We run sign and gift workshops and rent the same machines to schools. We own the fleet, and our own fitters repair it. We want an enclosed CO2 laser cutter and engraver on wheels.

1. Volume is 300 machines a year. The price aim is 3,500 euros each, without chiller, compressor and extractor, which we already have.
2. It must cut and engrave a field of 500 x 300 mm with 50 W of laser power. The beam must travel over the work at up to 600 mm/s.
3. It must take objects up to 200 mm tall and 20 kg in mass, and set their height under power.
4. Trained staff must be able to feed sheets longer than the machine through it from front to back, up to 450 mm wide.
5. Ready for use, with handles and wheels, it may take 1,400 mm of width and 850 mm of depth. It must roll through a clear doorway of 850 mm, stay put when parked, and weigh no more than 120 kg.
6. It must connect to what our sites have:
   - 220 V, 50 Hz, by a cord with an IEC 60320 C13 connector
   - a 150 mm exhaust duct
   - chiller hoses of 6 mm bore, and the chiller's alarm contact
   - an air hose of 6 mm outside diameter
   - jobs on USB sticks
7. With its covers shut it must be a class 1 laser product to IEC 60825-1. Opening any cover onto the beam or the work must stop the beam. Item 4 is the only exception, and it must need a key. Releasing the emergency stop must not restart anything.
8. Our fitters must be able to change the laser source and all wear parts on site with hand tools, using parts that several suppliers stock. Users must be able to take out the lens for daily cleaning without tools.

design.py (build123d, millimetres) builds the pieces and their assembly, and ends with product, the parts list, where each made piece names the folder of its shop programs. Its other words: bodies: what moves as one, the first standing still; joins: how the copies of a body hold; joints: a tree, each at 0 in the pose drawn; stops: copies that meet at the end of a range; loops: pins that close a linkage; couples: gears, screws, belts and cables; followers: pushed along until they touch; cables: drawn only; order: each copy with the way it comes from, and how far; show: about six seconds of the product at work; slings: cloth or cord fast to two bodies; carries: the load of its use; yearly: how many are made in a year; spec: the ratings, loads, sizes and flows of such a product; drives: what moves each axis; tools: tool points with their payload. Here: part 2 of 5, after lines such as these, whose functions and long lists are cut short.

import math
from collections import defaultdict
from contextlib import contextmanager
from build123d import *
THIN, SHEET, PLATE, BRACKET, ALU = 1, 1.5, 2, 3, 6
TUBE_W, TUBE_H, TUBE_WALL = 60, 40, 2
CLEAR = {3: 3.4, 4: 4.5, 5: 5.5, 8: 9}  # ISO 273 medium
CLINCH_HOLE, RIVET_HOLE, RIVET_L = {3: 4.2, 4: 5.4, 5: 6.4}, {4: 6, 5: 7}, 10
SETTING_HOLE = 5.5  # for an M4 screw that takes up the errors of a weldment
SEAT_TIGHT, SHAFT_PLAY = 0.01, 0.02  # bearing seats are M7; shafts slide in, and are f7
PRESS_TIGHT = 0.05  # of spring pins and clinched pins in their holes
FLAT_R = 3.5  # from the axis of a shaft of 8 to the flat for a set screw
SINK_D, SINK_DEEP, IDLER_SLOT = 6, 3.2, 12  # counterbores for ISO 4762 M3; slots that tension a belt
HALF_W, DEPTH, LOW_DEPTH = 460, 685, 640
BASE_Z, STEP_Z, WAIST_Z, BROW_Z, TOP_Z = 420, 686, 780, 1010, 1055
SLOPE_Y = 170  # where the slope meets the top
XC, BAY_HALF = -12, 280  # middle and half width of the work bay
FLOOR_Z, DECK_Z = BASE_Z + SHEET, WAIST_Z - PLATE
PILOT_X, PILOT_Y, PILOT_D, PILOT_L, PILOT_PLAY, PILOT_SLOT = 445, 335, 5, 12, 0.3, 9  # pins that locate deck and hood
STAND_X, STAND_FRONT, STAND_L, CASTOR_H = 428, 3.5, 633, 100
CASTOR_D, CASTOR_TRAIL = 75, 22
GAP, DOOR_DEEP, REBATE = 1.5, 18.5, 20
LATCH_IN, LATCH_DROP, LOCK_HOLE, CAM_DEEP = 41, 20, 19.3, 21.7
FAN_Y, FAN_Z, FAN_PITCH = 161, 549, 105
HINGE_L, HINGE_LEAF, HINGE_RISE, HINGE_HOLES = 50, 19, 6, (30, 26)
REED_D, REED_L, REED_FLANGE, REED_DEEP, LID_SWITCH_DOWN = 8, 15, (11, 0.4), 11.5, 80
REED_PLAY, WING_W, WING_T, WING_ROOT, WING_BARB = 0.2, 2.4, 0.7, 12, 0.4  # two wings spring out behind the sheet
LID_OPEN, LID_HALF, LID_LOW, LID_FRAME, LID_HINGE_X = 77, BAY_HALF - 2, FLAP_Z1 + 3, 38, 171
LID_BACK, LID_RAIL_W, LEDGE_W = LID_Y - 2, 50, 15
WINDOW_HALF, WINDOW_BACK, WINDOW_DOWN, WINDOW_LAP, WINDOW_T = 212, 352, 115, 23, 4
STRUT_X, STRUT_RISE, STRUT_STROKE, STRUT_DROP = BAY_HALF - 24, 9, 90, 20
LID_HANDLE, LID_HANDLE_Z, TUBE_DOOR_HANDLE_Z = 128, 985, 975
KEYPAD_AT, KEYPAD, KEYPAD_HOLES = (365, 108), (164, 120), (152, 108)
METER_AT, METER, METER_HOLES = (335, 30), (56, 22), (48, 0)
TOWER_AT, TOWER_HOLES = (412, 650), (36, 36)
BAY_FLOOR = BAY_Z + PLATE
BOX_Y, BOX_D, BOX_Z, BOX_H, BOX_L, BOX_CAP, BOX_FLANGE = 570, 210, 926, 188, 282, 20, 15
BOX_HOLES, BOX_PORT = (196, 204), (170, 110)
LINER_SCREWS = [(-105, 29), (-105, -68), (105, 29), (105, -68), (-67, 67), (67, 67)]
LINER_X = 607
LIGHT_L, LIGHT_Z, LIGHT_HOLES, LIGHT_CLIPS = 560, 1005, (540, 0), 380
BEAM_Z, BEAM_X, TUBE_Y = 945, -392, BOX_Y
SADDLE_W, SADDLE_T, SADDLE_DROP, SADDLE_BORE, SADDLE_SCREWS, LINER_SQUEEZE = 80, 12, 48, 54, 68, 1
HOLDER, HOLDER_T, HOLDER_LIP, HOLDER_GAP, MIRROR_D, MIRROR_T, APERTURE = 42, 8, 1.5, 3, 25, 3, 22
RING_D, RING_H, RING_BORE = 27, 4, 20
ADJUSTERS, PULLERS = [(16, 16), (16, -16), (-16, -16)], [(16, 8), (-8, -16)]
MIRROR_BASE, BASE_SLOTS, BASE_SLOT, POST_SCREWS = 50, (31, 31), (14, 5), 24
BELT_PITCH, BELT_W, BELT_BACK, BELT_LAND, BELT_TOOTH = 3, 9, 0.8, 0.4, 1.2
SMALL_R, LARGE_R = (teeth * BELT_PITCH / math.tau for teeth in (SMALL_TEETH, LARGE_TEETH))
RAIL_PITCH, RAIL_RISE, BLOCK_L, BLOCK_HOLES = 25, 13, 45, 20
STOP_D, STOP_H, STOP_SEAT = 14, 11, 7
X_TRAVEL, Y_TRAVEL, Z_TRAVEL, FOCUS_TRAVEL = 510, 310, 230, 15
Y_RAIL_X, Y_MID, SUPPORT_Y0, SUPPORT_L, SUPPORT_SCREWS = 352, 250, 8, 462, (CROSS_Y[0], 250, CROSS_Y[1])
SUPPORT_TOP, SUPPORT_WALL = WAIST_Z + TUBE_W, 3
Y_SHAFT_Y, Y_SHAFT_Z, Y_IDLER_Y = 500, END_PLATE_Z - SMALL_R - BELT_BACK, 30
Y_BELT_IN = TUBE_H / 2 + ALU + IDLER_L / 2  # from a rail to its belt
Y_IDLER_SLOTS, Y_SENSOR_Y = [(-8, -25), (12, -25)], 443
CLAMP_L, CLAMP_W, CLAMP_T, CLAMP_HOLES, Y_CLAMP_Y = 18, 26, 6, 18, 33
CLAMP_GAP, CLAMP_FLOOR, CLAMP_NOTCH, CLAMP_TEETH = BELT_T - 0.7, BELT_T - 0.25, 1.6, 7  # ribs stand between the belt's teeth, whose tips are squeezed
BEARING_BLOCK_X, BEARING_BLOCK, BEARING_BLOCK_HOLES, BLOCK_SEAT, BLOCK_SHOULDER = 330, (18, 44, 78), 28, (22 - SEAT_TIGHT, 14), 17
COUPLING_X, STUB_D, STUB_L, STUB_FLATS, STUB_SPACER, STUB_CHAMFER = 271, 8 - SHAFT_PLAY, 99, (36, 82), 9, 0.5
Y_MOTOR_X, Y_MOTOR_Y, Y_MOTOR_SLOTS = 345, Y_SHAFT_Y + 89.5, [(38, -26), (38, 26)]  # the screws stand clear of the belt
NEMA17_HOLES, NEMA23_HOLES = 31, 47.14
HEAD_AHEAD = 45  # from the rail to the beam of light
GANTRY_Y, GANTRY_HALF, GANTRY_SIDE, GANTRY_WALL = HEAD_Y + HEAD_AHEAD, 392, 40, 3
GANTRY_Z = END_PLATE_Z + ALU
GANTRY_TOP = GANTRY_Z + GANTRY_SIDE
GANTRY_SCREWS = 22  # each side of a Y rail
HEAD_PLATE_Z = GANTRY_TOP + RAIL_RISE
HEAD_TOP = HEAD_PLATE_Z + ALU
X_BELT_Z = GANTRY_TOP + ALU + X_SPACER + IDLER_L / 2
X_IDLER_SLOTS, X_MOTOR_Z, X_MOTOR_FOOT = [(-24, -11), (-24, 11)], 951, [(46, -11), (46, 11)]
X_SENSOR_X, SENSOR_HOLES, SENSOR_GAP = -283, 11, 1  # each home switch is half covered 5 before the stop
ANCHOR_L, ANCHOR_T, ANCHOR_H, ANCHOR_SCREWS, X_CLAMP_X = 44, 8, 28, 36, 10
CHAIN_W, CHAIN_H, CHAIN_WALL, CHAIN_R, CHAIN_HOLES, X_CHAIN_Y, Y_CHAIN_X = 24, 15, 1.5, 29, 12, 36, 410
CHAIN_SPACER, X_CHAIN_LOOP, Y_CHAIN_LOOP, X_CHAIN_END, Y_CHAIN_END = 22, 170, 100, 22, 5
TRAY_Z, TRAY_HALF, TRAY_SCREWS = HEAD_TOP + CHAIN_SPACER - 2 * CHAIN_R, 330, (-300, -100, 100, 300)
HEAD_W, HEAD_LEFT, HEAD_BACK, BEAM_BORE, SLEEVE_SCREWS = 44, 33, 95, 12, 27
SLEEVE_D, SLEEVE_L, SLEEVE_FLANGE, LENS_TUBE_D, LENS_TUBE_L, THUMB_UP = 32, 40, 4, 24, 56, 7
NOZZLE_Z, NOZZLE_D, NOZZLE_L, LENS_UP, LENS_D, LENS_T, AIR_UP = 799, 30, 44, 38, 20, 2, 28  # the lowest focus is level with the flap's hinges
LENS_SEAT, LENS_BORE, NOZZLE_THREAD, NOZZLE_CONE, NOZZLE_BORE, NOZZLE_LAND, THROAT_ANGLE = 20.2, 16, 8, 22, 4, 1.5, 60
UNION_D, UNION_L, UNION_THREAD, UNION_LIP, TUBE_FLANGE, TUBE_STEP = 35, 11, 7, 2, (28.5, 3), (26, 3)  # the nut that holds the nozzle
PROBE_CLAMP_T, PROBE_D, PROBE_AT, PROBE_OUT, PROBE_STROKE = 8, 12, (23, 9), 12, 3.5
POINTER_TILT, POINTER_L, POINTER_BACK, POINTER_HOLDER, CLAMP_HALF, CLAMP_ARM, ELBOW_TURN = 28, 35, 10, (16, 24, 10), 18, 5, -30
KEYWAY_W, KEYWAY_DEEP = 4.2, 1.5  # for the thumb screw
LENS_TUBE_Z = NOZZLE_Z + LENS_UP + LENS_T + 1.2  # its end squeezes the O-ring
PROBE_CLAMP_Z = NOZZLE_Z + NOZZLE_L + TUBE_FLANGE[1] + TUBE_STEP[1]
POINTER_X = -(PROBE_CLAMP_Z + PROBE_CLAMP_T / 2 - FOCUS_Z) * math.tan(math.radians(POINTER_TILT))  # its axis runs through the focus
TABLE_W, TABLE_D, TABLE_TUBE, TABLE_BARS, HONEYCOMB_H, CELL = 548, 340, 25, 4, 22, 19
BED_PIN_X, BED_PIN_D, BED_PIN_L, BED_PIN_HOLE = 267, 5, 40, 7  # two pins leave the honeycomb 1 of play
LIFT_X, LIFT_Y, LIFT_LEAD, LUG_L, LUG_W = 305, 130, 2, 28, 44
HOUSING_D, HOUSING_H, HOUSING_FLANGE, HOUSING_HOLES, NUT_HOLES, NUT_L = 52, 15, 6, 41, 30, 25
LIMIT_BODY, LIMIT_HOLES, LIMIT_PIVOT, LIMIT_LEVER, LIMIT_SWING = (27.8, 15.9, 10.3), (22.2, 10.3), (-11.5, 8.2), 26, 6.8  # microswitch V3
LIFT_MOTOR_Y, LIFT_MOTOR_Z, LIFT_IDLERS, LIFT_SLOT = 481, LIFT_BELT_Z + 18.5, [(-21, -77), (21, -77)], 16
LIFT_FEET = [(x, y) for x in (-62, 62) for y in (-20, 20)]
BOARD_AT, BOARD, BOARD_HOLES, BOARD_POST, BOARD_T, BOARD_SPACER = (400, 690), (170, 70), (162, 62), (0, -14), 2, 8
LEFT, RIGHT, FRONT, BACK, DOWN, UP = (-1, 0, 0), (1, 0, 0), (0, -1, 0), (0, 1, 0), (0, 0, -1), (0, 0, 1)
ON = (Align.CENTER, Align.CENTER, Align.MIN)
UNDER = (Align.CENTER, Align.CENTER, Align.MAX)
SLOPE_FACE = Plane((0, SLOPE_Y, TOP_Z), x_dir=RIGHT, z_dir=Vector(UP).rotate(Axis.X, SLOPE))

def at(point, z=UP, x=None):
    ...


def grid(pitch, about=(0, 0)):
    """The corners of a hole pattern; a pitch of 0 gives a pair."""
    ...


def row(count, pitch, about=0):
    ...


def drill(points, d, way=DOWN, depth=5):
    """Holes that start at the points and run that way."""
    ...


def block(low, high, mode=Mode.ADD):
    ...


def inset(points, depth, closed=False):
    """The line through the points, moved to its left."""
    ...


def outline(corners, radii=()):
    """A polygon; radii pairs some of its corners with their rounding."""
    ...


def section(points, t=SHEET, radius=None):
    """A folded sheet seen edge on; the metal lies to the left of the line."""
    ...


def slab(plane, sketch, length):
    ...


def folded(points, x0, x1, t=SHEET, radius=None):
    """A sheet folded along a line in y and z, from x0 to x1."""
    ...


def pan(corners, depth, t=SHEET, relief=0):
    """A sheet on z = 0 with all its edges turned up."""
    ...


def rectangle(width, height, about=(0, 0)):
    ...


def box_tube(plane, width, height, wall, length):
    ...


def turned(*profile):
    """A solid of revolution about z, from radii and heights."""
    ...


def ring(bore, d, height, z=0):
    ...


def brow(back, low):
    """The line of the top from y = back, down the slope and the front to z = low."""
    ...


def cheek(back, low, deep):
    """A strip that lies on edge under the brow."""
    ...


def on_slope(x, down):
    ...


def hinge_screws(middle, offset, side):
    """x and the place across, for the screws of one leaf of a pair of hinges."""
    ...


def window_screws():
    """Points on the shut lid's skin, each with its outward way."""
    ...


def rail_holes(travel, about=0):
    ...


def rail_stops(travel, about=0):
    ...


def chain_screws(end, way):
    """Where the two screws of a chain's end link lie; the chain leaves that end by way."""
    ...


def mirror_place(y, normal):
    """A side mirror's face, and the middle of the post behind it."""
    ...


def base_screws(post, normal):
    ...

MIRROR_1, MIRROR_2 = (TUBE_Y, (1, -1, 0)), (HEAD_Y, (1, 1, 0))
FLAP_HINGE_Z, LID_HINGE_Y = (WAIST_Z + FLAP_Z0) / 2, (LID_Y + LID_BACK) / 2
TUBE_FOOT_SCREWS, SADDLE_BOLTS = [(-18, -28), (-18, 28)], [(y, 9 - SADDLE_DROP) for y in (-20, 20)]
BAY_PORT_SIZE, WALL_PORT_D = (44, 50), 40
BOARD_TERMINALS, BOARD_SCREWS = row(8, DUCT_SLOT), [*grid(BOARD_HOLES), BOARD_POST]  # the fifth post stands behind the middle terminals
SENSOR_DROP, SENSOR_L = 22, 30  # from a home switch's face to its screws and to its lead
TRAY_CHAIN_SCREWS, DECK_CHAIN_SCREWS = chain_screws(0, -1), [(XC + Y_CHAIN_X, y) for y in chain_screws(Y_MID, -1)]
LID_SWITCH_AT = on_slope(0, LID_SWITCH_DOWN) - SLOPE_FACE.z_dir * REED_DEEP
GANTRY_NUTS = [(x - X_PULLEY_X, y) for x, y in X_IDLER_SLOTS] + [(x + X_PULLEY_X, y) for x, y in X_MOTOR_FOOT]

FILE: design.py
def make_box_shell():
    front, low, high = -BOX_D / 2, -BOX_H / 2, BOX_H / 2
    with BuildPart() as shell:
        add(folded([(-front, high), (front, high), (front, low)], PLATE, BOX_L - BOX_CAP))
        drill([(LINER_X - HALF_W + x, front, z) for x, z in LINER_SCREWS], CLEAR[4], BACK)
    return shell.part


def make_box_floor():
    return folded([(SHEET - BOX_D / 2, -BOX_H / 2), (BOX_D / 2, -BOX_H / 2), (BOX_D / 2, BOX_H / 2 - SHEET)], PLATE, BOX_L - BOX_CAP)


def make_box_cap():
    return pan(rectangle(BOX_D, BOX_H), BOX_CAP)


def make_box_flange():
    with BuildPart() as frame:
        with BuildSketch():
            RectangleRounded(BOX_D + 10, BOX_H + 2 * BOX_FLANGE, 2)
            RectangleRounded(BOX_D - 24, BOX_H - 24, 10, mode=Mode.SUBTRACT)
            with Locations(*grid(BOX_HOLES)):
                Circle(CLEAR[4] / 2, mode=Mode.SUBTRACT)
        extrude(amount=PLATE)
    return frame.part


def make_box_liner():  # insulates the wall beside the anode
    with BuildPart() as liner:
        with BuildSketch():
            RectangleRounded(226, 156, 4)
            with Locations(*LINER_SCREWS):
                Circle(CLEAR[4] / 2, mode=Mode.SUBTRACT)
        extrude(amount=PLATE)
    return liner.part


# ---------------------------------------------------------------- lid, drawn shut

def make_lid_skin():
    with BuildPart() as skin:
        add(folded(brow(LID_BACK, LID_LOW), XC - LID_HALF, XC + LID_HALF))
        block((XC - WINDOW_HALF, SLOPE_Y - 1, TOP_Z - 10), (XC + WINDOW_HALF, WINDOW_BACK, TOP_Z), Mode.SUBTRACT)
        with Locations(at(on_slope(XC, WINDOW_DOWN / 2), SLOPE_FACE.z_dir, RIGHT)):
            Box(2 * WINDOW_HALF, WINDOW_DOWN, 10, mode=Mode.SUBTRACT)
        for point, way in window_screws():
            drill([point], CLEAR[4], -way)
        drill([(x, LID_HINGE_Y + y, TOP_Z) for x, y in hinge_screws(XC, LID_HINGE_X, -1)], CLEAR[4])
        drill([(x, 0, LID_HANDLE_Z) for x in row(2, LID_HANDLE, XC)], CLEAR[4], BACK)
    return skin.part


def make_lid_cheek():
    with BuildPart() as strip:
        add(slab(Plane.YZ, cheek(LID_BACK, LID_LOW, REBATE), SHEET))
        drill([LID_SWITCH_AT], REED_D, RIGHT)
    return strip.part


def make_lid_rib():
    return folded(inset(brow(LID_BACK, LID_LOW), REBATE - SHEET), SHEET, LID_FRAME - SHEET)


def make_lid_rail():
    half, deep = LID_HALF - LID_FRAME, REBATE - SHEET
    with BuildPart() as rail:
        add(folded([(-LID_RAIL_W, 0), (-LID_RAIL_W, -deep), (0, -deep), (0, 0)], -half, half))
        with Locations(*[(x, -14, -deep) for x in row(2, 2 * LID_HINGE_X)]):
            Box(56, 13, 10, mode=Mode.SUBTRACT)  # for the hinge screws
    return rail.part


def make_window():
    half, front = WINDOW_HALF + WINDOW_LAP, on_slope(0, WINDOW_DOWN + WINDOW_LAP)
    with BuildPart() as pane:
        add(folded(inset([(WINDOW_BACK + WINDOW_LAP, TOP_Z), (SLOPE_Y, TOP_Z), (front.Y, front.Z)], SHEET), XC - half, XC + half, WINDOW_T, 32))
        for point, way in window_screws():
            drill([point], 5.5, -way, 10)  # wide, for the pane to grow
    return pane.part


# ---------------------------------------------------------------- table and lift

def make_table_rail():
    with BuildPart() as rail:
        add(box_tube(Plane.YZ, TABLE_TUBE, TABLE_TUBE, SHEET, TABLE_W))
        drill([(BED_PIN_X, 0, TABLE_TUBE / 2)], BED_PIN_D, DOWN, TABLE_TUBE)
    return rail.part


def make_table_bar():
    return box_tube(Plane.XZ, TABLE_TUBE, TABLE_TUBE, SHEET, TABLE_D - 2 * TABLE_TUBE)


def make_table_lug():
    reach = LIFT_X - TABLE_W / 2 + TABLE_TUBE - 6
    with BuildPart() as lug:
        with BuildSketch():
            with Locations(((LUG_L - reach) / 2, 0)):
                RectangleRounded(LUG_L + reach, LUG_W, 4)
            Circle(7, mode=Mode.SUBTRACT)
            with Locations(*grid((0, NUT_HOLES))):
                Circle(SETTING_HOLE / 2, mode=Mode.SUBTRACT)
        extrude(amount=-BRACKET)
    return lug.part


HOUSING_OUTSIDE = [(HOUSING_D / 2, 0), (HOUSING_D / 2, HOUSING_FLANGE - 0.5), (HOUSING_D / 2 - 0.5, HOUSING_FLANGE), (15, HOUSING_FLANGE),
                   (15, HOUSING_H - 0.5), (14.5, HOUSING_H)]
HOUSING_SEAT = (22 - SEAT_TIGHT) / 2
HOUSING_INSIDE = [(HOUSING_SEAT + 0.5, HOUSING_H), (HOUSING_SEAT, HOUSING_H - 0.5), (HOUSING_SEAT, HOUSING_H - 7), (9.5, HOUSING_H - 7), (9.5, 0)]


def make_bearing_housing():  # seat 22 M7 for a bearing 608
    with BuildPart() as housing:
        add(turned(*HOUSING_OUTSIDE, *HOUSING_INSIDE))
        drill([(*hole, 0) for hole in grid((0, HOUSING_HOLES))], 4, UP, HOUSING_FLANGE)
    return housing.part


def make_lift_motor_bracket():  # NEMA 23
    high, foot = LIFT_MOTOR_Z - FLOOR_Z, LIFT_FEET[-1][0]
    hat = [(foot + 10, BRACKET - high), (45, BRACKET - high), (45, 0), (-45, 0), (-45, BRACKET - high), (-foot - 10, BRACKET - high)]
    with BuildPart() as bracket:
        add(slab(Plane.XZ.offset(-36), section(hat, BRACKET), 72))
        with BuildSketch():
            with Locations((0, -57)):
                RectangleRounded(64, 74, 5)
            with Locations(*LIFT_IDLERS):  # the idlers slide to tension the belt
                SlotOverall(LIFT_SLOT, CLEAR[5], rotation=90, mode=Mode.SUBTRACT)
        extrude(amount=-BRACKET)
        drill([(0, 0, 0)], 38.3)
        drill([(*hole, 0) for hole in grid((NEMA23_HOLES, NEMA23_HOLES))], CLINCH_HOLE[5])
        with BuildSketch(Plane.XY.offset(-high)):
            with Locations(*LIFT_FEET):
                SlotOverall(14, CLEAR[4], rotation=90)
        extrude(amount=BRACKET, mode=Mode.SUBTRACT)
    return bracket.part


# ---------------------------------------------------------------- Y axis

def make_rail_support():
    middle = SUPPORT_Y0 + SUPPORT_L / 2
    with BuildPart() as support:
        add(box_tube(Plane.XZ, TUBE_H, TUBE_W, SUPPORT_WALL, SUPPORT_L))
        drill([(0, y - middle, TUBE_W / 2) for y in rail_holes(Y_TRAVEL, Y_MID) + rail_stops(Y_TRAVEL, Y_MID)], 3)
        drill([(0, y - middle, -TUBE_W / 2) for y in SUPPORT_SCREWS], RIVET_HOLE[5], UP)
        drill([(-TUBE_H / 2, Y_IDLER_Y + y - middle, Y_SHAFT_Z + z - WAIST_Z - TUBE_W / 2) for y, z in Y_IDLER_SLOTS], RIVET_HOLE[4], RIGHT, TUBE_H)
        drill([(-TUBE_H / 2, y - middle, RAIL_RISE - SENSOR_GAP - SENSOR_DROP + TUBE_W / 2) for y in row(2, SENSOR_HOLES, Y_SENSOR_Y)], 3, RIGHT)
    return support.part


STOP_OUTSIDE = [(STOP_D / 2, 0), (STOP_D / 2, STOP_H - 0.5), (STOP_D / 2 - 0.5, STOP_H)]


def make_rail_stop():
    with BuildPart() as buffer:
        add(turned((0, 0), *STOP_OUTSIDE, (0, STOP_H)))
        with Locations((0, 0, STOP_H)):
            CounterBoreHole(CLEAR[3] / 2, SINK_D / 2, STOP_H - STOP_SEAT)
    return buffer.part


def idler_plate(low, high, slots):
    with BuildPart() as plate:
        with BuildSketch():
            with Locations((Vector(*low) + Vector(*high)) / 2):
                RectangleRounded(high[0] - low[0], high[1] - low[1], 3)
            Circle(2.5, mode=Mode.SUBTRACT)
            with Locations(*slots):
                SlotOverall(IDLER_SLOT, CLEAR[4], mode=Mode.SUBTRACT)
        extrude(amount=ALU)
    return plate.part


def make_y_idler_plate():
    return idler_plate((-19, -35), (22, 8), Y_IDLER_SLOTS)


def make_x_idler_plate():
    return idler_plate((-36, -19), (10, 19), X_IDLER_SLOTS)


def make_bearing_block():  # seat 22 M7 for two bearings 608
    thick, wide, high = BEARING_BLOCK
    low = WAIST_Z - Y_SHAFT_Z
    with BuildPart() as housing:
        with BuildSketch():
            with Locations((0, low + high / 2)):
                Rectangle(wide, high)
            fillet(vertices().group_by(Axis.Y)[-1], 8)
            Circle(BLOCK_SHOULDER / 2, mode=Mode.SUBTRACT)
        extrude(amount=thick)
        drill([(0, 0, thick)], BLOCK_SEAT[0], DOWN, BLOCK_SEAT[1])
        chamfer(housing.edges().filter_by(GeomType.CIRCLE).group_by(Axis.Z)[-1].sort_by(SortBy.LENGTH)[-1], 0.4)
        drill([(x, low, thick / 2) for x in row(2, BEARING_BLOCK_HOLES)], 5, BACK, 14)
    return housing.part


def make_stub_shaft():  # it slides into its bearings, until the spacer behind its pulley meets the inner ring
    with BuildPart() as shaft:
        Cylinder(STUB_D / 2, STUB_L, align=ON)
        chamfer(shaft.edges().filter_by(GeomType.CIRCLE), STUB_CHAMFER)
        with Locations(*[(FLAT_R + 1, 0, z) for z in STUB_FLATS]):
            Box(2, 8, 6, mode=Mode.SUBTRACT)  # for the pulleys' set screws
    return shaft.part


def make_cross_shaft():
    with BuildPart() as shaft:
        Cylinder(4, 2 * (COUPLING_X - 1))
    return shaft.part


def make_y_motor_bracket():  # NEMA 23
    low = WAIST_Z - Y_SHAFT_Z
    with BuildPart() as bracket:
        add(slab(Plane.XZ.offset(-36), section([(0, 32), (0, low), (Y_MOTOR_SLOTS[0][0] + 8, low)], BRACKET), 72))
        drill([(0, 0, 0)], 38.3, RIGHT)
        drill([(0, *hole) for hole in grid((NEMA23_HOLES, NEMA23_HOLES))], CLINCH_HOLE[5], RIGHT)
        with BuildSketch(Plane.XY.offset(low)):
            with Locations(*Y_MOTOR_SLOTS):
                SlotOverall(10, CLEAR[4], rotation=90)
        extrude(amount=BRACKET, mode=Mode.SUBTRACT)
    return bracket.part


# ---------------------------------------------------------------- gantry

def block_screws(y=0):
    """Sunk screws on the 20 x 20 pattern of an MGN12H block."""
    with Locations(*[(*hole, ALU) for hole in grid((BLOCK_HOLES, BLOCK_HOLES), (0, y))]):
        CounterBoreHole(CLEAR[3] / 2, SINK_D / 2, SINK_DEEP)


def end_plate(side, corners, inner):
    with BuildPart() as plate:
        extrude(outline(corners, [(corner, 6 if corner in inner else 3) for corner in corners]), amount=ALU)
        block_screws()
        drill([(x, 0, ALU) for x in row(2, 2 * GANTRY_SCREWS)], 5, DOWN, ALU)
        drill([(x, y, ALU) for x in row(2, CLAMP_HOLES, -side * Y_BELT_IN) for y in row(2, 2 * Y_CLAMP_Y)], CLEAR[3], DOWN, ALU)
    return plate.part


def make_left_end_plate():
    screws = base_screws(mirror_place(*MIRROR_2)[1] - Vector(XC - Y_RAIL_X, GANTRY_Y, 0), MIRROR_2[1])
    with BuildPart() as plate:
        add(end_plate(-1, [(48, 43), (-40, 43), (-40, -20), (-64, -20), (-64, -81), (-11, -81), (-11, -43), (48, -43)], [(-40, -20), (-11, -43)]))
        drill([(*hole, ALU) for hole in screws], 4, DOWN, ALU)
    return plate.part


def make_right_end_plate():
    with BuildPart() as plate:
        add(end_plate(1, [(-48, 43), (-48, -43), (72, -43), (72, Y_CHAIN_END), (32, Y_CHAIN_END), (32, 43)], [(32, Y_CHAIN_END)]))
        drill([(Y_CHAIN_X - Y_RAIL_X, y, ALU) for y in chain_screws(Y_CHAIN_END, -1)], CLEAR[3], DOWN, ALU)
    return plate.part


def make_belt_clamp():
    with BuildPart() as clamp:
        Box(CLAMP_L, CLAMP_W, CLAMP_T, align=UNDER)
        Box(CLAMP_L, BELT_W + 1, CLAMP_GAP, align=UNDER, mode=Mode.SUBTRACT)
        with BuildSketch():
            with GridLocations(BELT_PITCH, 1, CLAMP_TEETH, 1):
                SlotCenterToCenter(BELT_W, CLAMP_NOTCH, rotation=90)
        extrude(amount=-CLAMP_FLOOR, mode=Mode.SUBTRACT)
        drill([(*hole, 0) for hole in grid((0, CLAMP_HOLES))], 3, DOWN, CLAMP_T)
    return clamp.part


def make_gantry_beam():
    half = GANTRY_SIDE / 2
    feet = [(side * Y_RAIL_X + x, 0) for side in (-1, 1) for x in row(2, 2 * GANTRY_SCREWS)]
    with BuildPart() as beam:
        add(box_tube(Plane.YZ, GANTRY_SIDE, GANTRY_SIDE, GANTRY_WALL, 2 * GANTRY_HALF))
        drill([(x, 0, half) for x in rail_holes(X_TRAVEL) + rail_stops(X_TRAVEL)], 3)
        drill([(*hole, half) for hole in GANTRY_NUTS], RIVET_HOLE[4])
        drill([(*foot, half) for foot in feet], 10)  # lets the screws and the driver through
        drill([(*foot, -half) for foot in feet], CLEAR[5], UP)
        drill([(x, -half, RAIL_RISE - SENSOR_GAP - SENSOR_DROP + half) for x in row(2, SENSOR_HOLES, X_SENSOR_X)], 3, BACK)
        drill([(x, half, TRAY_Z - 12 - GANTRY_Z - half) for x in TRAY_SCREWS], RIVET_HOLE[4], FRONT)
    return beam.part


def make_x_motor_bracket():  # NEMA 17
    low = GANTRY_TOP - X_MOTOR_Z + BRACKET
    with BuildPart() as bracket:
        add(slab(Plane.XZ.offset(-21), section([(56, low), (33, low), (33, 0), (-22, 0)], BRACKET), 42))
        drill([(0, 0, 0)], 22.3)
        drill([(*hole, 0) for hole in grid((NEMA17_HOLES, NEMA17_HOLES))], CLEAR[3])
        drill([(*hole, low) for hole in X_MOTOR_FOOT], CLEAR[4])
    return bracket.part


def make_chain_tray():
    with BuildPart() as tray:
        add(folded([(CHAIN_W + 4, 0), (0, 0), (0, -20)], -TRAY_HALF, TRAY_HALF))
        drill([(x, 0, -12) for x in TRAY_SCREWS], CLEAR[4], BACK)
        drill([(x, X_CHAIN_Y - GANTRY_SIDE / 2, 0) for x in TRAY_CHAIN_SCREWS], CLINCH_HOLE[3])
    return tray.part


# ---------------------------------------------------------------- head and mirrors

ANCHOR_Y = HEAD_AHEAD - SMALL_R - BELT_BACK - ANCHOR_T / 2  # the belt's back lies on the anchor
SLEEVE_HOLES = grid((SLEEVE_SCREWS, SLEEVE_SCREWS))


def make_head_plate():
    with BuildPart() as plate:
        with BuildSketch():
            with Locations(((HEAD_W / 2 - HEAD_LEFT) / 2, (HEAD_BACK - HEAD_W / 2) / 2)):  # its left edge covers the home switch
                RectangleRounded(HEAD_W / 2 + HEAD_LEFT, HEAD_BACK + HEAD_W / 2, 3)
        extrude(amount=ALU)
        block_screws(HEAD_AHEAD)
        drill([(0, 0, ALU)], BEAM_BORE, DOWN, ALU)
        drill([(*hole, ALU) for hole in SLEEVE_HOLES[:2]], CLEAR[3], DOWN, ALU)
        chain = [(x, HEAD_AHEAD + X_CHAIN_Y) for x in chain_screws(X_CHAIN_END, -1)]
        drill([(*hole, ALU) for hole in SLEEVE_HOLES[2:] + chain + grid((ANCHOR_SCREWS, 0), (0, ANCHOR_Y))], 3, DOWN, ALU)
    return plate.part


def make_belt_anchor():
    with BuildPart() as anchor:
        Box(ANCHOR_L, ANCHOR_T, ANCHOR_H, align=ON)
        drill([(x, 0, ANCHOR_H) for x in row(2, ANCHOR_SCREWS)], CLEAR[3], DOWN, ANCHOR_H)
        drill([(x, -ANCHOR_T / 2, z) for x, z in grid((2 * X_CLAMP_X, CLAMP_HOLES), (0, X_BELT_Z - HEAD_TOP))], CLEAR[3], BACK, ANCHOR_T)
    return anchor.part


# The head's mirror, from the point where it turns the beam down; z points to the mirror's back
HEAD_MIRROR = Plane(origin=(0, 0, 0), x_dir=FRONT, z_dir=(1, 0, 1))
BLOCK_FACE = HOLDER_LIP + HOLDER_GAP  # from that mirror to the slanted face of its block
BLOCK_LEFT, BLOCK_RIGHT, BLOCK_HIGH = -22, 14, 13


def make_mirror_block():
    low, slant = HEAD_TOP - BEAM_Z, BLOCK_FACE * math.sqrt(2)
    corners = [(BLOCK_LEFT, low), (BLOCK_RIGHT, low), (BLOCK_RIGHT, -slant - BLOCK_RIGHT), (-slant - BLOCK_HIGH, BLOCK_HIGH), (BLOCK_LEFT, BLOCK_HIGH)]
    with BuildPart() as prism:
        add(slab(Plane.XZ.offset(-HOLDER / 2), outline(corners), HOLDER))
        drill([(BLOCK_LEFT, 0, 0)], BEAM_BORE, RIGHT, 30)
        drill([(0, 0, low)], BEAM_BORE, UP, 35)
        drill([(*hole, low) for hole in SLEEVE_HOLES[:2]], 3, UP, 8)
        drill([HEAD_MIRROR.from_local_coords((*hole, -BLOCK_FACE)) for hole in PULLERS], 3, -HEAD_MIRROR.z_dir, 7)
    return prism.part


def holder():
    """Its face lies on z = 0; the mirror and its ring, M27 x 1, go in from behind."""
    with BuildPart() as plate:
        with BuildSketch():
            RectangleRounded(HOLDER, HOLDER, 2)
            Circle(APERTURE / 2, mode=Mode.SUBTRACT)
        extrude(amount=HOLDER_T)
        drill([(0, 0, HOLDER_T)], RING_D - 1, DOWN, HOLDER_T - HOLDER_LIP)
        drill([(0, 0, HOLDER_T)], RING_D, DOWN, RING_H + 0.5)
    return plate.part


def make_head_holder():
    with BuildPart() as plate:
        add(holder())
        drill([(*hole, HOLDER_T) for hole in ADJUSTERS], 4, DOWN, HOLDER_T)
        drill([(*hole, HOLDER_T) for hole in PULLERS], CLEAR[3], DOWN, HOLDER_T)
    return plate.part


def make_mirror_holder():
    with BuildPart() as plate:
        add(holder())
        drill([(*hole, HOLDER_T) for hole in PULLERS], 3, DOWN, HOLDER_T)
    return plate.part


def make_mirror_ring():
    with BuildPart() as nut:
        add(ring(RING_BORE, RING_D, RING_H))
        chamfer(nut.edges().filter_by(GeomType.CIRCLE).group_by(SortBy.RADIUS)[-1], 0.5)
        drill([(x, 0, RING_H) for x in row(2, RING_BORE + 3)], 1.5, DOWN, 2)  # for a pin spanner
    return nut.part


def mirror_post(foot):
    low = foot + ALU - BEAM_Z
    with BuildPart() as post:
        extrude(outline([(-HOLDER / 2, low), (HOLDER / 2, low), *rectangle(HOLDER, HOLDER)[2:]], [(corner, 2) for corner in rectangle(HOLDER, HOLDER)[2:]]), amount=HOLDER_T)
        drill([(0, 0, HOLDER_T)], RING_D + 1, DOWN, HOLDER_T)
        drill([(*hole, HOLDER_T) for hole in ADJUSTERS], 4, DOWN, HOLDER_T)
        drill([(*hole, HOLDER_T) for hole in PULLERS], CLEAR[3], DOWN, HOLDER_T)
        drill([(x, low, HOLDER_T / 2) for x in row(2, POST_SCREWS)], 3, BACK, 10)
    return post.part


def make_first_mirror_post():
    return mirror_post(BAY_FLOOR)


def make_second_mirror_post():
    return mirror_post(GANTRY_Z)


def make_mirror_base():
    with BuildPart() as base:
        with BuildSketch():
            RectangleRounded(MIRROR_BASE, MIRROR_BASE, 2)
            with Locations(*[(k * BASE_SLOTS[0] / 2, k * BASE_SLOTS[1] / 2) for k in (-1, 1)]):
                SlotOverall(*BASE_SLOT, mode=Mode.SUBTRACT)
        extrude(amount=ALU)
        with Locations(*[at(Vector(k * POST_SCREWS / 2, 0, 0).rotate(Axis.Z, -45), DOWN) for k in (-1, 1)]):
            CounterBoreHole(CLEAR[3] / 2, SINK_D / 2, SINK_DEEP)
    return base.part


SLEEVE_OUTSIDE = [(HEAD_W / 2, 0), (HEAD_W / 2, -SLEEVE_FLANGE), (SLEEVE_D / 2, -SLEEVE_FLANGE), (SLEEVE_D / 2, 0.5 - SLEEVE_L), (SLEEVE_D / 2 - 0.5, -SLEEVE_L)]
SLEEVE_INSIDE = [(LENS_TUBE_D / 2 + 0.5, -SLEEVE_L), (LENS_TUBE_D / 2, 0.5 - SLEEVE_L), (LENS_TUBE_D / 2, 0)]


def make_barrel_sleeve():
    with BuildPart() as sleeve:
        add(turned(*SLEEVE_OUTSIDE, *SLEEVE_INSIDE))
        drill([(*hole, 0) for hole in SLEEVE_HOLES], CLEAR[3], DOWN, SLEEVE_FLANGE)
        drill([(SLEEVE_D / 2, 0, THUMB_UP - SLEEVE_L)], 4, LEFT, 6)
    return sleeve.part


TUBE_R, SPIGOT_R, SPIGOT_L = LENS_TUBE_D / 2 - 0.03, LENS_SEAT / 2 - 0.05, NOZZLE_Z + NOZZLE_L - LENS_TUBE_Z
FLANGE_TOP, STEP_END = SPIGOT_L + TUBE_FLANGE[1], PROBE_CLAMP_Z - LENS_TUBE_Z
TUBE_SPIGOT = [(SPIGOT_R - 0.3, 0), (SPIGOT_R, 0.3), (SPIGOT_R, SPIGOT_L), (TUBE_FLANGE[0] / 2, SPIGOT_L)]
TUBE_SHANK = [(TUBE_FLANGE[0] / 2, FLANGE_TOP), (TUBE_STEP[0] / 2, FLANGE_TOP), (TUBE_STEP[0] / 2, STEP_END), (TUBE_R, STEP_END), (TUBE_R, LENS_TUBE_L - 0.5),
              (TUBE_R - 0.5, LENS_TUBE_L)]
KEYWAY_TOP = HEAD_PLATE_Z - SLEEVE_L + THUMB_UP - LENS_TUBE_Z + 2 - KEYWAY_W / 2  # the lowered barrel hangs on the thumb screw
KEYWAY_L = FOCUS_TRAVEL + 0.5


def make_lens_tube():
    with BuildPart() as tube:
        add(turned((LENS_BORE / 2, 0), *TUBE_SPIGOT, *TUBE_SHANK, (LENS_BORE / 2, LENS_TUBE_L)))
        with BuildSketch(Plane.YZ.offset(TUBE_R)):
            with Locations((0, KEYWAY_TOP - KEYWAY_L / 2)):
                SlotCenterToCenter(KEYWAY_L, KEYWAY_W, rotation=90)
        extrude(amount=-KEYWAY_DEEP, mode=Mode.SUBTRACT)
    return tube.part


NOZZLE_THROAT = NOZZLE_LAND + (LENS_BORE - NOZZLE_BORE) / 2 / math.tan(math.radians(THROAT_ANGLE / 2))  # the cone clears a beam of 14 at the lens
NOZZLE_OUTSIDE = [(3, 0), (NOZZLE_D / 2, NOZZLE_CONE), (NOZZLE_D / 2, NOZZLE_L - 0.6), (NOZZLE_D / 2 - 0.6, NOZZLE_L)]
NOZZLE_SEAT = [(LENS_SEAT / 2 + 0.5, NOZZLE_L), (LENS_SEAT / 2, NOZZLE_L - 0.5), (LENS_SEAT / 2, LENS_UP), (LENS_BORE / 2, LENS_UP)]
NOZZLE_INSIDE = [*NOZZLE_SEAT, (LENS_BORE / 2, NOZZLE_THROAT), (NOZZLE_BORE / 2, NOZZLE_LAND), (NOZZLE_BORE / 2, 0)]


def make_nozzle():
    with BuildPart() as nozzle:
        add(turned(*NOZZLE_OUTSIDE, *NOZZLE_INSIDE))
        drill([(NOZZLE_D / 2, 0, AIR_UP)], 5, LEFT, 8)
    return nozzle.part


UNION_OUTSIDE = [(UNION_D / 2 - 0.5, 0), (UNION_D / 2, 0.5), (UNION_D / 2, UNION_L - 0.5), (UNION_D / 2 - 0.5, UNION_L)]
UNION_CORE = [(TUBE_STEP[0] / 2 + 0.15, UNION_L), (TUBE_STEP[0] / 2 + 0.15, UNION_L - UNION_LIP), (NOZZLE_D / 2 - 0.5, UNION_L - UNION_LIP)]


def make_union_nut():  # knurled, M30 x 1; it alone turns, and the nozzle drops off with the lens and the air elbow
    return turned(*UNION_OUTSIDE, *UNION_CORE, (NOZZLE_D / 2 - 0.5, UNION_THREAD), (NOZZLE_D / 2, UNION_THREAD), (NOZZLE_D / 2, 0))


def make_probe_clamp():  # its arm carries the pointer, and its notch clears the air hose
    half, right, arm = CLAMP_HALF, PROBE_AT[0] + PROBE_D / 2 + 5, CLAMP_ARM - CLAMP_HALF
    inner = [(half - 2, -1), (-half, arm)]
    corners = [(POINTER_X - 5, -half), (half - 2, -half), inner[0], (right, -1), (right, half), (-half, half), inner[1], (POINTER_X - 5, arm)]
    with BuildPart() as clamp:
        extrude(outline(corners, [(corner, 6 if corner in inner else 2) for corner in corners]), amount=PROBE_CLAMP_T)
        drill([(0, 0, 0)], LENS_TUBE_D, UP, PROBE_CLAMP_T)
        drill([(*PROBE_AT, 0)], PROBE_D, UP, PROBE_CLAMP_T)
        drill([(0, half, PROBE_CLAMP_T / 2)], 3, FRONT, 8)
        drill([(right, PROBE_AT[1], PROBE_CLAMP_T / 2)], 3, LEFT, 7)
        drill([(POINTER_X, -half, PROBE_CLAMP_T / 2)], CLEAR[3], BACK, CLAMP_ARM)
    return clamp.part


def make_pointer_holder():  # it swivels on its screw until the dot lies on the focus
    wide, deep, high = POINTER_HOLDER
    front = CLAMP_ARM - CLAMP_HALF
    with BuildPart() as holder_block:
        with BuildSketch():
            with Locations((0, front + deep / 2)):
                RectangleRounded(wide, deep, 2)
            Circle(PROBE_D / 2, mode=Mode.SUBTRACT)
        extrude(amount=high / 2, both=True)
        drill([(0, front, 0)], 3, BACK, deep)
    return holder_block.part


SPRING_D, SPRING_WIRE, SPRING_FITTED, SPRING_FREE = 4.8, 0.6, 6, 8


def make_mirror_spring():
    return ring(SPRING_D - 2 * SPRING_WIRE, SPRING_D, SPRING_FITTED)


# ---------------------------------------------------------------- tube mounts and board

def make_tube_foot():
    low = BAY_FLOOR - BEAM_Z
    with BuildPart() as foot:
        add(slab(Plane.XZ.offset(-SADDLE_W / 2), section([(-28, low), (0, low), (0, -29)], BRACKET), SADDLE_W))
        drill([(*hole, low) for hole in TUBE_FOOT_SCREWS], CLEAR[4], UP)
        with BuildSketch(Plane.YZ):
            with Locations(*SADDLE_BOLTS):
                SlotOverall(9, CLEAR[4], rotation=90)
        extrude(amount=-BRACKET, mode=Mode.SUBTRACT)
    return foot.part


def make_tube_saddle():
    with BuildPart() as saddle:
        block((-SADDLE_W / 2, -SADDLE_DROP, 0), (SADDLE_W / 2, -0.5, SADDLE_T))
        drill([(0, 0, 0)], SADDLE_BORE, UP, SADDLE_T)
        drill([(*hole, 0) for hole in SADDLE_BOLTS], 4, UP, SADDLE_T)
        drill([(x, -0.5, SADDLE_T / 2) for x in row(2, SADDLE_SCREWS)], 4, FRONT, 14)
    return saddle.part

def make_tube_clamp():
    with BuildPart() as cap:
        with BuildSketch():
            Circle(SADDLE_BORE / 2 + 7)
            Rectangle(SADDLE_W, 40)
            Circle(SADDLE_BORE / 2, mode=Mode.SUBTRACT)
            split(bisect_by=Plane.ZX.offset(0.5))
        extrude(amount=SADDLE_T)
        drill([(x, 20, SADDLE_T / 2) for x in row(2, SADDLE_SCREWS)], CLEAR[4], FRONT, 20)
    return cap.part


def make_interlock_board():
    with BuildPart() as board:
        with BuildSketch():
            Rectangle(*BOARD)
            with Locations(*BOARD_SCREWS):
                Circle(1.6, mode=Mode.SUBTRACT)
        extrude(amount=BOARD_T)
    return board.part


# ---------------------------------------------------------------- bought: fasteners

KEY = {3: 2.5, 4: 3, 5: 4, 8: 6}


def hexagon(flats, z, height, mode=Mode.ADD):
    add(slab(Plane.XY.offset(z), six_sides(flats), height), mode=mode)


def six_sides(flats):
    with BuildSketch() as shape:
        RegularPolygon(flats / 2, 6, major_radius=False)
    return shape.sketch


def shank(d, length):
    return [(0, -length), (0.38 * d, -length), (d / 2, 0.12 * d - length), (d / 2, 0)]


def cap_screw(d, length):
    head = {3: 5.5, 4: 7, 5: 8.5, 8: 13}[d] / 2
    with BuildPart() as screw:
        add(turned(*shank(d, length), (head, 0), (head, 0.9 * d), (head - 0.1 * d, d), (0, d)))
        hexagon(KEY[d], 0.45 * d, d, Mode.SUBTRACT)
    return screw.part


def button_screw(d, length):
    with BuildPart() as screw:
        add(turned(*shank(d, length), (0.95 * d, 0), (0.95 * d, 0.08 * d), (0.76 * d, 0.34 * d), (0.4 * d, 0.55 * d), (0, 0.55 * d)))
        hexagon(KEY[d] - 0.5, 0.22 * d, d, Mode.SUBTRACT)
    return screw.part


def set_screw(d, length):
    with BuildPart() as screw:
        add(turned(*shank(d, length), (0, 0)))
        hexagon(d / 2, -0.4 * length, d, Mode.SUBTRACT)
    return screw.part


def nut(d, flats, height):
    with BuildPart() as body:
        hexagon(flats, 0, height)
        drill([(0, 0, 0)], d, UP, height)
    return body.part


def clinch_nut(d, outside, high):
    return turned((d / 2, -0.9), (CLINCH_HOLE[d] / 2, -0.9), (CLINCH_HOLE[d] / 2, 0), (outside / 2, 0), (outside / 2, high), (d / 2, high))


def make_lock_nut_m5():
    with BuildPart() as body:
        add(nut(5, 8, 4.7))
        add(turned((2.5, 4.7), (3.75, 4.7), (3.2, 6.2), (2.5, 6.2)))
    return body.part


def make_flange_nut():
    with BuildPart() as body:
        add(nut(4, 7, 4.5))
        add(ring(4, 12, 1))
    return body.part


def rivet_nut(d):
    return ring(d, RIVET_HOLE[d], RIVET_L)


def make_earth_stud():  # M4 x 10; its wide flange is kept bare, and takes the washer's teeth
    return turned((0, 0), (STUD_FOOT / 2, 0), (STUD_FOOT / 2, STUD_FLANGE), (2, STUD_FLANGE), (2, 9.5), (1.55, 10), (0, 10))


def make_pilot_pin():
    r = (PILOT_D + PRESS_TIGHT) / 2
    return turned((0, -0.6), (r + 1, -0.6), (r + 1, 0), (r, 0), (r, PILOT_L - 5), (1, PILOT_L), (0, PILOT_L))


def make_bed_pin():  # ISO 8752
    with BuildPart() as pin:
        add(ring(BED_PIN_D - 2, BED_PIN_D + PRESS_TIGHT, BED_PIN_L))
        chamfer(pin.edges().filter_by(GeomType.CIRCLE).group_by(SortBy.RADIUS)[-1], 0.5)
        block((-0.3, -BED_PIN_D, 0), (0.3, 0, BED_PIN_L), Mode.SUBTRACT)
    return pin.part


def make_ring_terminal():  # 2.5 mm2, M4
    with BuildPart() as lug:
        with BuildSketch():
            with Locations((2, 0)):
                SlotOverall(12, 8)
            Circle(2.15, mode=Mode.SUBTRACT)
        extrude(amount=TERMINAL_T)
        with Locations(at((6.5, 0, TERMINAL_RISE), RIGHT)):
            Cylinder(TERMINAL_RISE - 0.1, TERMINAL_L - 6.5, align=ON)
        drill([(TERMINAL_L, 0, TERMINAL_RISE)], 2.6, LEFT, 6)
    return lug.part


TERMINAL_T, TERMINAL_RISE, TERMINAL_L, LOCK_WASHER_T, STUD_FLANGE, STUD_FOOT = 1.6, 2.1, 14, 0.5, 0.8, 10


def make_pivot_screw():  # ISO 7379, shoulder 5 x 4
    with BuildPart() as screw:
        add(turned(*shank(4, 6), (2.49, 0), (2.49, 4), (4.5, 4), (4.5, 8), (0, 8)))
        hexagon(2.5, 5.5, 3, Mode.SUBTRACT)
    return screw.part


def knurled_screw(tip):
    with BuildPart() as screw:
        add(turned(*tip, (4.5, 0), (4.5, 6.5), (4, 7), (0, 7)))
        with PolarLocations(4.6, 14):
            Cylinder(0.45, 7, align=ON, mode=Mode.SUBTRACT)
    return screw.part


def make_thumb_screw():
    return knurled_screw(shank(4, 16))


def make_adjuster():  # with a dog point
    return knurled_screw([(0, -16), (1.25, -16), (1.25, -14), (2, -13.5), (2, 0)])


def inner_ring(bore, shoulder, width):
    with BuildPart() as inner:
        add(ring(bore, shoulder, width))
        add(ring(bore, shoulder + 2, width - 4, 2))
    return inner.part


def outer_ring(d, shoulder, width):
    with BuildPart() as outer:
        add(ring(shoulder + 0.1, d, width))
        add(ring(shoulder, shoulder + 2.1, width - 3.9, 1.95), mode=Mode.SUBTRACT)
    return outer.part


def edge_guard(wide, deep, radius, t, lip=0):
    """A rubber channel round the edge of an opening in a sheet from z = 0 to t, with a lip that stands so high on the sheet."""
    def rim(out):
        with BuildSketch() as shape:
            RectangleRounded(wide + 2 * out, deep + 2 * out, radius + out)
        return shape.sketch
    with BuildPart() as guard:
        add(slab(Plane.XY.offset(-1), rim(3), t + 2))
        if lip:
            add(slab(Plane.XY.offset(t), rim(1), lip))
        add(slab(Plane.XY, rim(4) - rim(0), t), mode=Mode.SUBTRACT)
        add(slab(Plane.XY.offset(-1), rim(-1), t + lip + 2), mode=Mode.SUBTRACT)
    return guard.part


def make_grommet():
    r = WALL_PORT_D / 2
    return turned((r - 1, -1), (r + 3, -1), (r + 3, 0), (r, 0), (r, PLATE), (r + 3, PLATE), (r + 3, PLATE + 1), (r - 1, PLATE + 1))


def clamp_collar(bore, d, width):
    with BuildPart() as collar:
        add(ring(bore, d, width))
        block((0, -0.5, 0), (d, 0.5, width), Mode.SUBTRACT)
    return collar.part


# ---------------------------------------------------------------- bought: fittings of the cabinet

CASTOR_AXLE = (-CASTOR_TRAIL, 0, CASTOR_D / 2 - CASTOR_H)


def make_castor_fork():
    with BuildPart() as fork:
        with BuildSketch(Plane.XZ):
            Polygon((-34, -12), (-32, CASTOR_AXLE[2] - 9), (-13, CASTOR_AXLE[2] - 9), (20, -22), (20, -12), align=None)
        extrude(amount=18, both=True)
        block((-40, -15.5, -80), (30, 15.5, -14.5), Mode.SUBTRACT)
        add(turned((0, -12), (25, -12), (25, -8), (20, -5), (11, -5), (11, 0), (5, 0), (5, 16), (0, 16)))
        with Locations(at(CASTOR_AXLE, BACK)):
            Cylinder(4, 44)
        add(slab(Plane.XZ.offset(-15.5), section([(-30, -13), (-48, -13), (-58, -19), (-76, -12)], PLATE), 31))  # brake pedal
    return fork.part


def make_castor_wheel():
    with BuildPart() as wheel:
        add(turned((4.1, -15), (9, -15), (9, -6), (27, -6), (28, -12.5), (35, -12.5), (CASTOR_D / 2, -7), (CASTOR_D / 2, 7), (35, 12.5), (28, 12.5), (27, 6),
                   (9, 6), (9, 15), (4.1, 15)))
    return wheel.part


def hinge_leaf(side, knuckles):
    with BuildPart() as leaf:
        block((-HINGE_L / 2, side * 5.2, 0), (HINGE_L / 2, side * HINGE_LEAF, HINGE_RISE))
        for x0, x1 in knuckles:
            block((x0, 0, 1), (x1, side * 6, HINGE_RISE))
            with Locations(at((x0, 0, HINGE_RISE), RIGHT)):
                Cylinder(5, x1 - x0, align=ON)
        drill([(x, side * HINGE_HOLES[1] / 2, 0) for x in row(2, HINGE_HOLES[0])], 4, UP, 5.2)
    return leaf.part


def make_hinge_fixed_leaf():
    with BuildPart() as leaf:
        add(hinge_leaf(-1, [(-HINGE_L / 2, -12.6), (12.6, HINGE_L / 2)]))
        with Locations(at((0, 0, HINGE_RISE), RIGHT)):
            Cylinder(2, HINGE_L)
    return leaf.part


def make_hinge_moving_leaf():
    with BuildPart() as leaf:
        add(hinge_leaf(1, [(-12.5, 12.5)]))
        drill([(-13, 0, HINGE_RISE)], 4.1, RIGHT, 26)
    return leaf.part


def make_lock_body():
    return turned((5.1, 0.5 - CAM_DEEP), (9.5, 0.5 - CAM_DEEP), (9.5, 0), (14, 0), (14, 1.5), (11, 4), (7.1, 4), (7.1, -4), (5.1, -4))


def make_latch_body():
    with BuildPart() as body:
        with BuildSketch():
            with Locations((LATCH_DROP, 0)):
                SlotOverall(86, 28)
        extrude(amount=4)
        chamfer(body.edges().group_by(Axis.Z)[-1], 1.5)
        Cylinder(9.5, CAM_DEEP - 0.5, align=UNDER)
        drill([(0, 0, 4)], 10.2, DOWN, 30)
    return body.part


def spindle(top):
    """The shaft of a lock, with the square and the tapped hole for its cam."""
    with BuildPart() as shaft:
        add(turned((0, -CAM_DEEP), (5, -CAM_DEEP), (5, top), (0, top)))
        block((-2.95, -2.95, -CAM_DEEP - 2.5), (2.95, 2.95, -CAM_DEEP))
        drill([(0, 0, -CAM_DEEP - 2.5)], 4, UP, 9)
    return shaft.part


def make_lock_plug():
    with BuildPart() as plug:
        add(spindle(-3.9))
        add(turned((0, -3.9), (7, -3.9), (7, 0), (0, 0)))
        with BuildSketch():
            RegularPolygon(5, 3)
        extrude(amount=3.5)
    return plug.part


def latch_lever(side):
    with BuildPart() as lever:
        add(spindle(4.1))
        with BuildSketch(Plane.XY.offset(4.1)):
            with Locations((0, side * 23)):
                SlotOverall(64, 18, rotation=90)
        extrude(amount=3)
        drill([(0, 0, 7.1)], 11, DOWN, 0.6)  # the key cylinder
        block((-0.7, -3.5, 4.5), (0.7, 3.5, 7), Mode.SUBTRACT)
    return lever.part


def make_latch_lever_left():
    return latch_lever(1)


def make_latch_lever_right():
    return latch_lever(-1)


def make_lock_cam():
    with BuildPart() as cam:
        with BuildSketch():
            with Locations((14, 0)):
                SlotOverall(44, 16)
        extrude(amount=-2.5)
        chamfer(cam.edges().group_by(Axis.Z)[-1], 1)  # rides up onto a keeper that stands off its place
        Box(6, 6, 5, mode=Mode.SUBTRACT)
    return cam.part


def make_magnet_catch():
    with BuildPart() as catch:
        Box(14, 40, DOOR_DEEP - SHEET, align=ON)
        drill([(0, y, 0) for y in row(2, 30)], 3, UP, 8)
    return catch.part


def make_lid_handle():
    with BuildPart() as handle:
        with BuildSketch(Plane.XZ):
            RectangleRounded(LID_HANDLE + 10, 60, 16)
            RectangleRounded(LID_HANDLE - 10, 44, 8, mode=Mode.SUBTRACT)
        extrude(amount=5, both=True)
        split(bisect_by=Plane.XY)
        drill([(x, 0, 0) for x in row(2, LID_HANDLE)], 4, UP, 9)
    return handle.part


def strut_end(x, way):
    with BuildPart() as socket:
        with Locations((x, 0, STRUT_RISE - 2.4)):
            Cylinder(6.5, 8, align=ON)
        with Locations(at((x + 5 * way, 0, STRUT_RISE), (way, 0, 0))):
            Cylinder(4, 11, align=ON)
        with Locations((x, 0, STRUT_RISE)):
            Sphere(4.1, mode=Mode.SUBTRACT)
    return socket.part


STRUT_BODY, STRUT_PISTON = 132, 120  # ends of the tube and of its bore, from the tube's ball


def make_strut_tube():
    with BuildPart() as tube:
        add(at((0, 0, STRUT_RISE), RIGHT) * turned((0, 16), (5.5, 16), (7.5, 18), (7.5, STRUT_BODY - 1), (6.5, STRUT_BODY), (3.05, STRUT_BODY),
                                                   (3.05, STRUT_PISTON), (6.2, STRUT_PISTON), (6.2, 22), (0, 22)))
        add(strut_end(0, 1))
    return tube.part


def make_strut_rod():
    with BuildPart() as rod:
        add(at((0, 0, STRUT_RISE), RIGHT) * turned((0, STRUT_PISTON - 6), (6.1, STRUT_PISTON - 6), (6.1, STRUT_PISTON), (3, STRUT_PISTON), (3, STRUT_L - 16),
                                                   (0, STRUT_L - 16)))
        add(strut_end(STRUT_L, -1))
    return rod.part


def make_strut_stud():
    with BuildPart() as stud:
        add(turned(*shank(6, 7), (2.1, 0), (2.1, STRUT_RISE), (0, STRUT_RISE)))
        hexagon(8, 0, 3)
        with Locations((0, 0, STRUT_RISE)):
            Sphere(4)
    return stud.part


def fan(side, thick, pitch, hole, blades=7):
    bore, hub = side - 4 + (side < 60) * 2, 0.38 * side + 4
    with BuildPart() as frame:
        with BuildSketch():
            RectangleRounded(side, side, (side - pitch) / 2)
            Circle(bore / 2, mode=Mode.SUBTRACT)
            with Locations(*grid((pitch, pitch))):
                Circle(hole / 2, mode=Mode.SUBTRACT)
        extrude(amount=thick)
        Cylinder(hub / 2, thick - 1, align=ON)
        with PolarLocations(side / 4, 4, 45):
            Box(side / 2, side / 30, 1.5, align=ON)
        with PolarLocations((bore + hub) / 4 - 2, blades):
            with Locations(Location((0, 0, thick / 2 + 0.5), (35, 0, 0))):
                Box((bore - hub) / 2, min(1.1 * thick, side / 4.5), 1)
    return frame.part


def make_fan_guard():
    with BuildPart() as guard:
        with BuildSketch(Plane.XY.offset(1.5)):
            for radius in range(57, 12, -7):
                Circle(radius + 0.8)
                Circle(radius - 0.8, mode=Mode.SUBTRACT)
        extrude(amount=1.6)
        with BuildSketch():
            with PolarLocations(42, 4, 45):
                Rectangle(60, 3.2)
            with Locations(*grid((FAN_PITCH, FAN_PITCH))):
                Circle(4.5)
                Circle(CLEAR[4] / 2, mode=Mode.SUBTRACT)
        extrude(amount=1.5)
    return guard.part


# ---------------------------------------------------------------- bought: controls and electrics

def panel_unit(collar, high, thread, deep, bore=0):
    """A collar in front of the panel and a threaded barrel behind it."""
    return turned((bore / 2, -deep), (thread / 2 - 1, -deep), (thread / 2 - 1, -12), (thread / 2, -12), (thread / 2, 0), (collar / 2, 0),
                  (collar / 2, high - 0.6), (collar / 2 - 0.6, high), (bore / 2, high))


def knob(d, low, high):
    return turned((0, low), (d / 2, low), (d / 2, high - 0.8), (d / 2 - 0.8, high), (0, high))


def make_stop_head():
    return turned((0, 14), (9, 14), (9, 18), (19, 18), (20, 19), (20, 25), (17, 28.5), (10, 31), (0, 32))


def make_switch_key():
    with BuildPart() as key:
        with BuildSketch(Plane.XZ):
            with Locations((0, 30)):
                Ellipse(11, 13)
            with Locations((0, 38)):
                SlotOverall(6, 3, mode=Mode.SUBTRACT)
            with Locations((0, 15)):
                Rectangle(7, 10)
        extrude(amount=2, both=True)
    return key.part


def make_usb_socket():
    with BuildPart() as socket:
        add(panel_unit(20, 2, 16, 28))
        block((-6.3, -2.6, -9), (6.3, 2.6, 2), Mode.SUBTRACT)  # USB A
    return socket.part


def make_bulkhead():
    with BuildPart() as fitting:
        add(turned((2.5, -28), (3.6, -28), (4, -25), (3.6, -25), (4, -20), (4, -12), (6, -12), (6, 0), (4, 0), (4, 16), (3.6, 16), (4, 21), (3.6, 24), (2.5, 24)))
        add(nut(5, 16, 5))
    return fitting.part


def make_air_bulkhead():
    with BuildPart() as fitting:
        add(turned((2, -18), (5.5, -18), (5.5, -12), (6, -12), (6, 0), (5.5, 0), (5.5, 10), (2, 10)))
        add(nut(4, 16, 5))
        for z, way in ((-18, UP), (10, DOWN)):
            drill([(0, 0, z)], 6, way, 12)
    return fitting.part


def make_keypad():
    wide, deep = KEYPAD
    with BuildPart() as pad:
        with BuildSketch():
            RectangleRounded(wide, deep, 5)
        extrude(amount=6)
        chamfer(pad.edges().group_by(Axis.Z)[-1], 1.5)
        Box(134, 90, 20, align=UNDER)
        block((-68, -8, 5), (30, 48, 6), Mode.SUBTRACT)
        keys = [(x, y) for x in row(5, 18, -30) for y in (-24, -42)] + [(x, y) for x in (45, 63) for y in row(4, 16, 20)] + [(28, -33), (64, -33), (46, -24), (46, -42)]
        with Locations(*[(*key, 6) for key in keys]):
            Box(13, 11, 0.8, align=ON)
        drill([(*hole, 0) for hole in grid(KEYPAD_HOLES)], 3, UP, 5.2)
    return pad.part


def make_keypad_screen():
    with BuildPart() as screen:
        block((-68, -8, 5), (30, 48, 5.8))
    return screen.part


def make_current_meter():
    with BuildPart() as meter:
        Box(*METER, 3.5, align=ON)
        Box(36, 14, 16, align=UNDER)
        block((-17, -7, 3), (17, 7, 4), Mode.SUBTRACT)
        drill([(*hole, 0) for hole in grid(METER_HOLES)], 3, UP, 3)
    return meter.part


def make_tower_column():
    with BuildPart() as column:
        with BuildSketch():
            RectangleRounded(50, 50, 7)
        extrude(amount=7)
        add(turned((0, 7), (15, 7), (11, 16), (11, 97), (9, 97), (9, 125), (20, 125), (23, 130), (23, 177), (0, 177)))
        with Locations(at((0, 0, 53), RIGHT)):
            Cylinder(19, 30)  # the knuckle that folds it for shipping
        drill([(15, 0, 53)], 10, LEFT, 3)
        add(at((12, 0, 53), RIGHT) * button_screw(4, 6))
        drill([(*hole, 7) for hole in grid(TOWER_HOLES)], CLEAR[4], DOWN, 7)
    return column.part


def make_tower_lamp():
    return turned((0, 177), (22.5, 177), (22.5, 284), (19, 290), (0, 292))


def make_light_bar():
    with BuildPart() as bar:
        Box(LIGHT_L - 6, 20, 2, align=ON)
        Box(LIGHT_L - 40, 20, 14, align=ON)
        with Locations(at((0, 0, 14), RIGHT)):
            Cylinder(11, LIGHT_L - 40)
        with Locations(*[(x, 0, 0) for x in row(2, LIGHT_CLIPS)]):
            Box(16, 24, 19, align=ON)  # its clips
        drill([(*hole, 2) for hole in grid(LIGHT_HOLES)], CLEAR[4])
    return bar.part


def make_home_switch():  # its face is z = 0
    with BuildPart() as switch:
        block((-9, 0, -SENSOR_L), (9, 10, 0))
        drill([(x, 0, -SENSOR_DROP) for x in row(2, SENSOR_HOLES)], CLEAR[3], BACK, 10)
    return switch.part


def reed_housing():  # the same for switch and magnet
    r, (d, high) = (REED_D - REED_PLAY) / 2, REED_FLANGE
    root, tip, behind = r - REED_PLAY, REED_D / 2 + WING_BARB, -SHEET - REED_PLAY
    wing = [(root - WING_T, -WING_ROOT), (root, -WING_ROOT), (tip, behind), (tip - WING_T, behind)]
    with BuildPart() as housing:
        add(turned((0, -REED_L), (r - 0.5, -REED_L), (r, 1.5 - REED_L), (r, 0), (d / 2, 0), (d / 2 - high, high), (0, high)))
        for side in (-1, 1):
            block((side * (root - 2 * WING_T), -WING_W / 2 - 0.4, -WING_ROOT), (side * tip, WING_W / 2 + 0.4, behind + 0.5), Mode.SUBTRACT)
            add(slab(Plane.XZ.offset(-WING_W / 2), outline([(side * x, z) for x, z in wing]), WING_W))
    return housing.part


def make_limit_switch():  # it lies on z = 0, with its lever toward y
    long, high, thick = LIMIT_BODY
    with BuildPart() as switch:
        with BuildSketch():
            RectangleRounded(long, high, 1)
            with Locations(*[(k * LIMIT_HOLES[0] / 2, -k * LIMIT_HOLES[1] / 2) for k in (-1, 1)]):
                Circle(1.55, mode=Mode.SUBTRACT)
        extrude(amount=thick)
        with Locations(*[(*LIMIT_PIVOT, z) for z in row(2, thick - 2.4, thick / 2)]):
            Box(3, 2, 2.4)  # ears that hold the lever's pin
        drill([(*LIMIT_PIVOT, 1)], 1.6, UP, thick - 2)
        with Locations(*[(long / 2 + 4, y, thick / 2) for y in (-1.5, 4.5)]):
            Box(8, 0.5, 4.8)  # tabs
    return switch.part


def make_limit_lever():
    with BuildPart() as lever:
        with Locations(Location((*LIMIT_PIVOT, LIMIT_BODY[2] / 2), (0, 0, LIMIT_SWING))):
            Cylinder(0.7, LIMIT_BODY[2] - 2.2)
            with Locations((LIMIT_LEVER / 2, 0.65, 0)):
                Box(LIMIT_LEVER, 0.5, 4.4)
    return lever.part


def make_mains_inlet():  # IEC 60320 C14
    with BuildPart() as inlet:
        with BuildSketch():
            RectangleRounded(45, 34, 4)
        extrude(amount=2.5)
        Box(27, 31, 24, align=UNDER)
        block((-12.2, -3, -15), (12.2, 13.2, 2.5), Mode.SUBTRACT)
        with Locations((-7, 3, -15), (7, 3, -15), (0, 7, -15)):
            Box(2, 4, 13, align=ON)
        drill([(*hole, 2.5) for hole in grid((36, 0))], CLEAR[3])
    return inlet.part


def make_mains_plug():  # IEC 60320 C13
    with BuildPart() as plug:
        block((-12, -2.8, -15), (12, 13, 2.6))
        block((-14, -5, 2.6), (14, 15, 32))
        with Locations((0, 5, 32)):
            Cone(7, 5, 20, align=ON)
        with Locations((-7, 3, -15), (7, 3, -15), (0, 7, -15)):
            Box(2, 4, 14, align=ON, mode=Mode.SUBTRACT)
    return plug.part
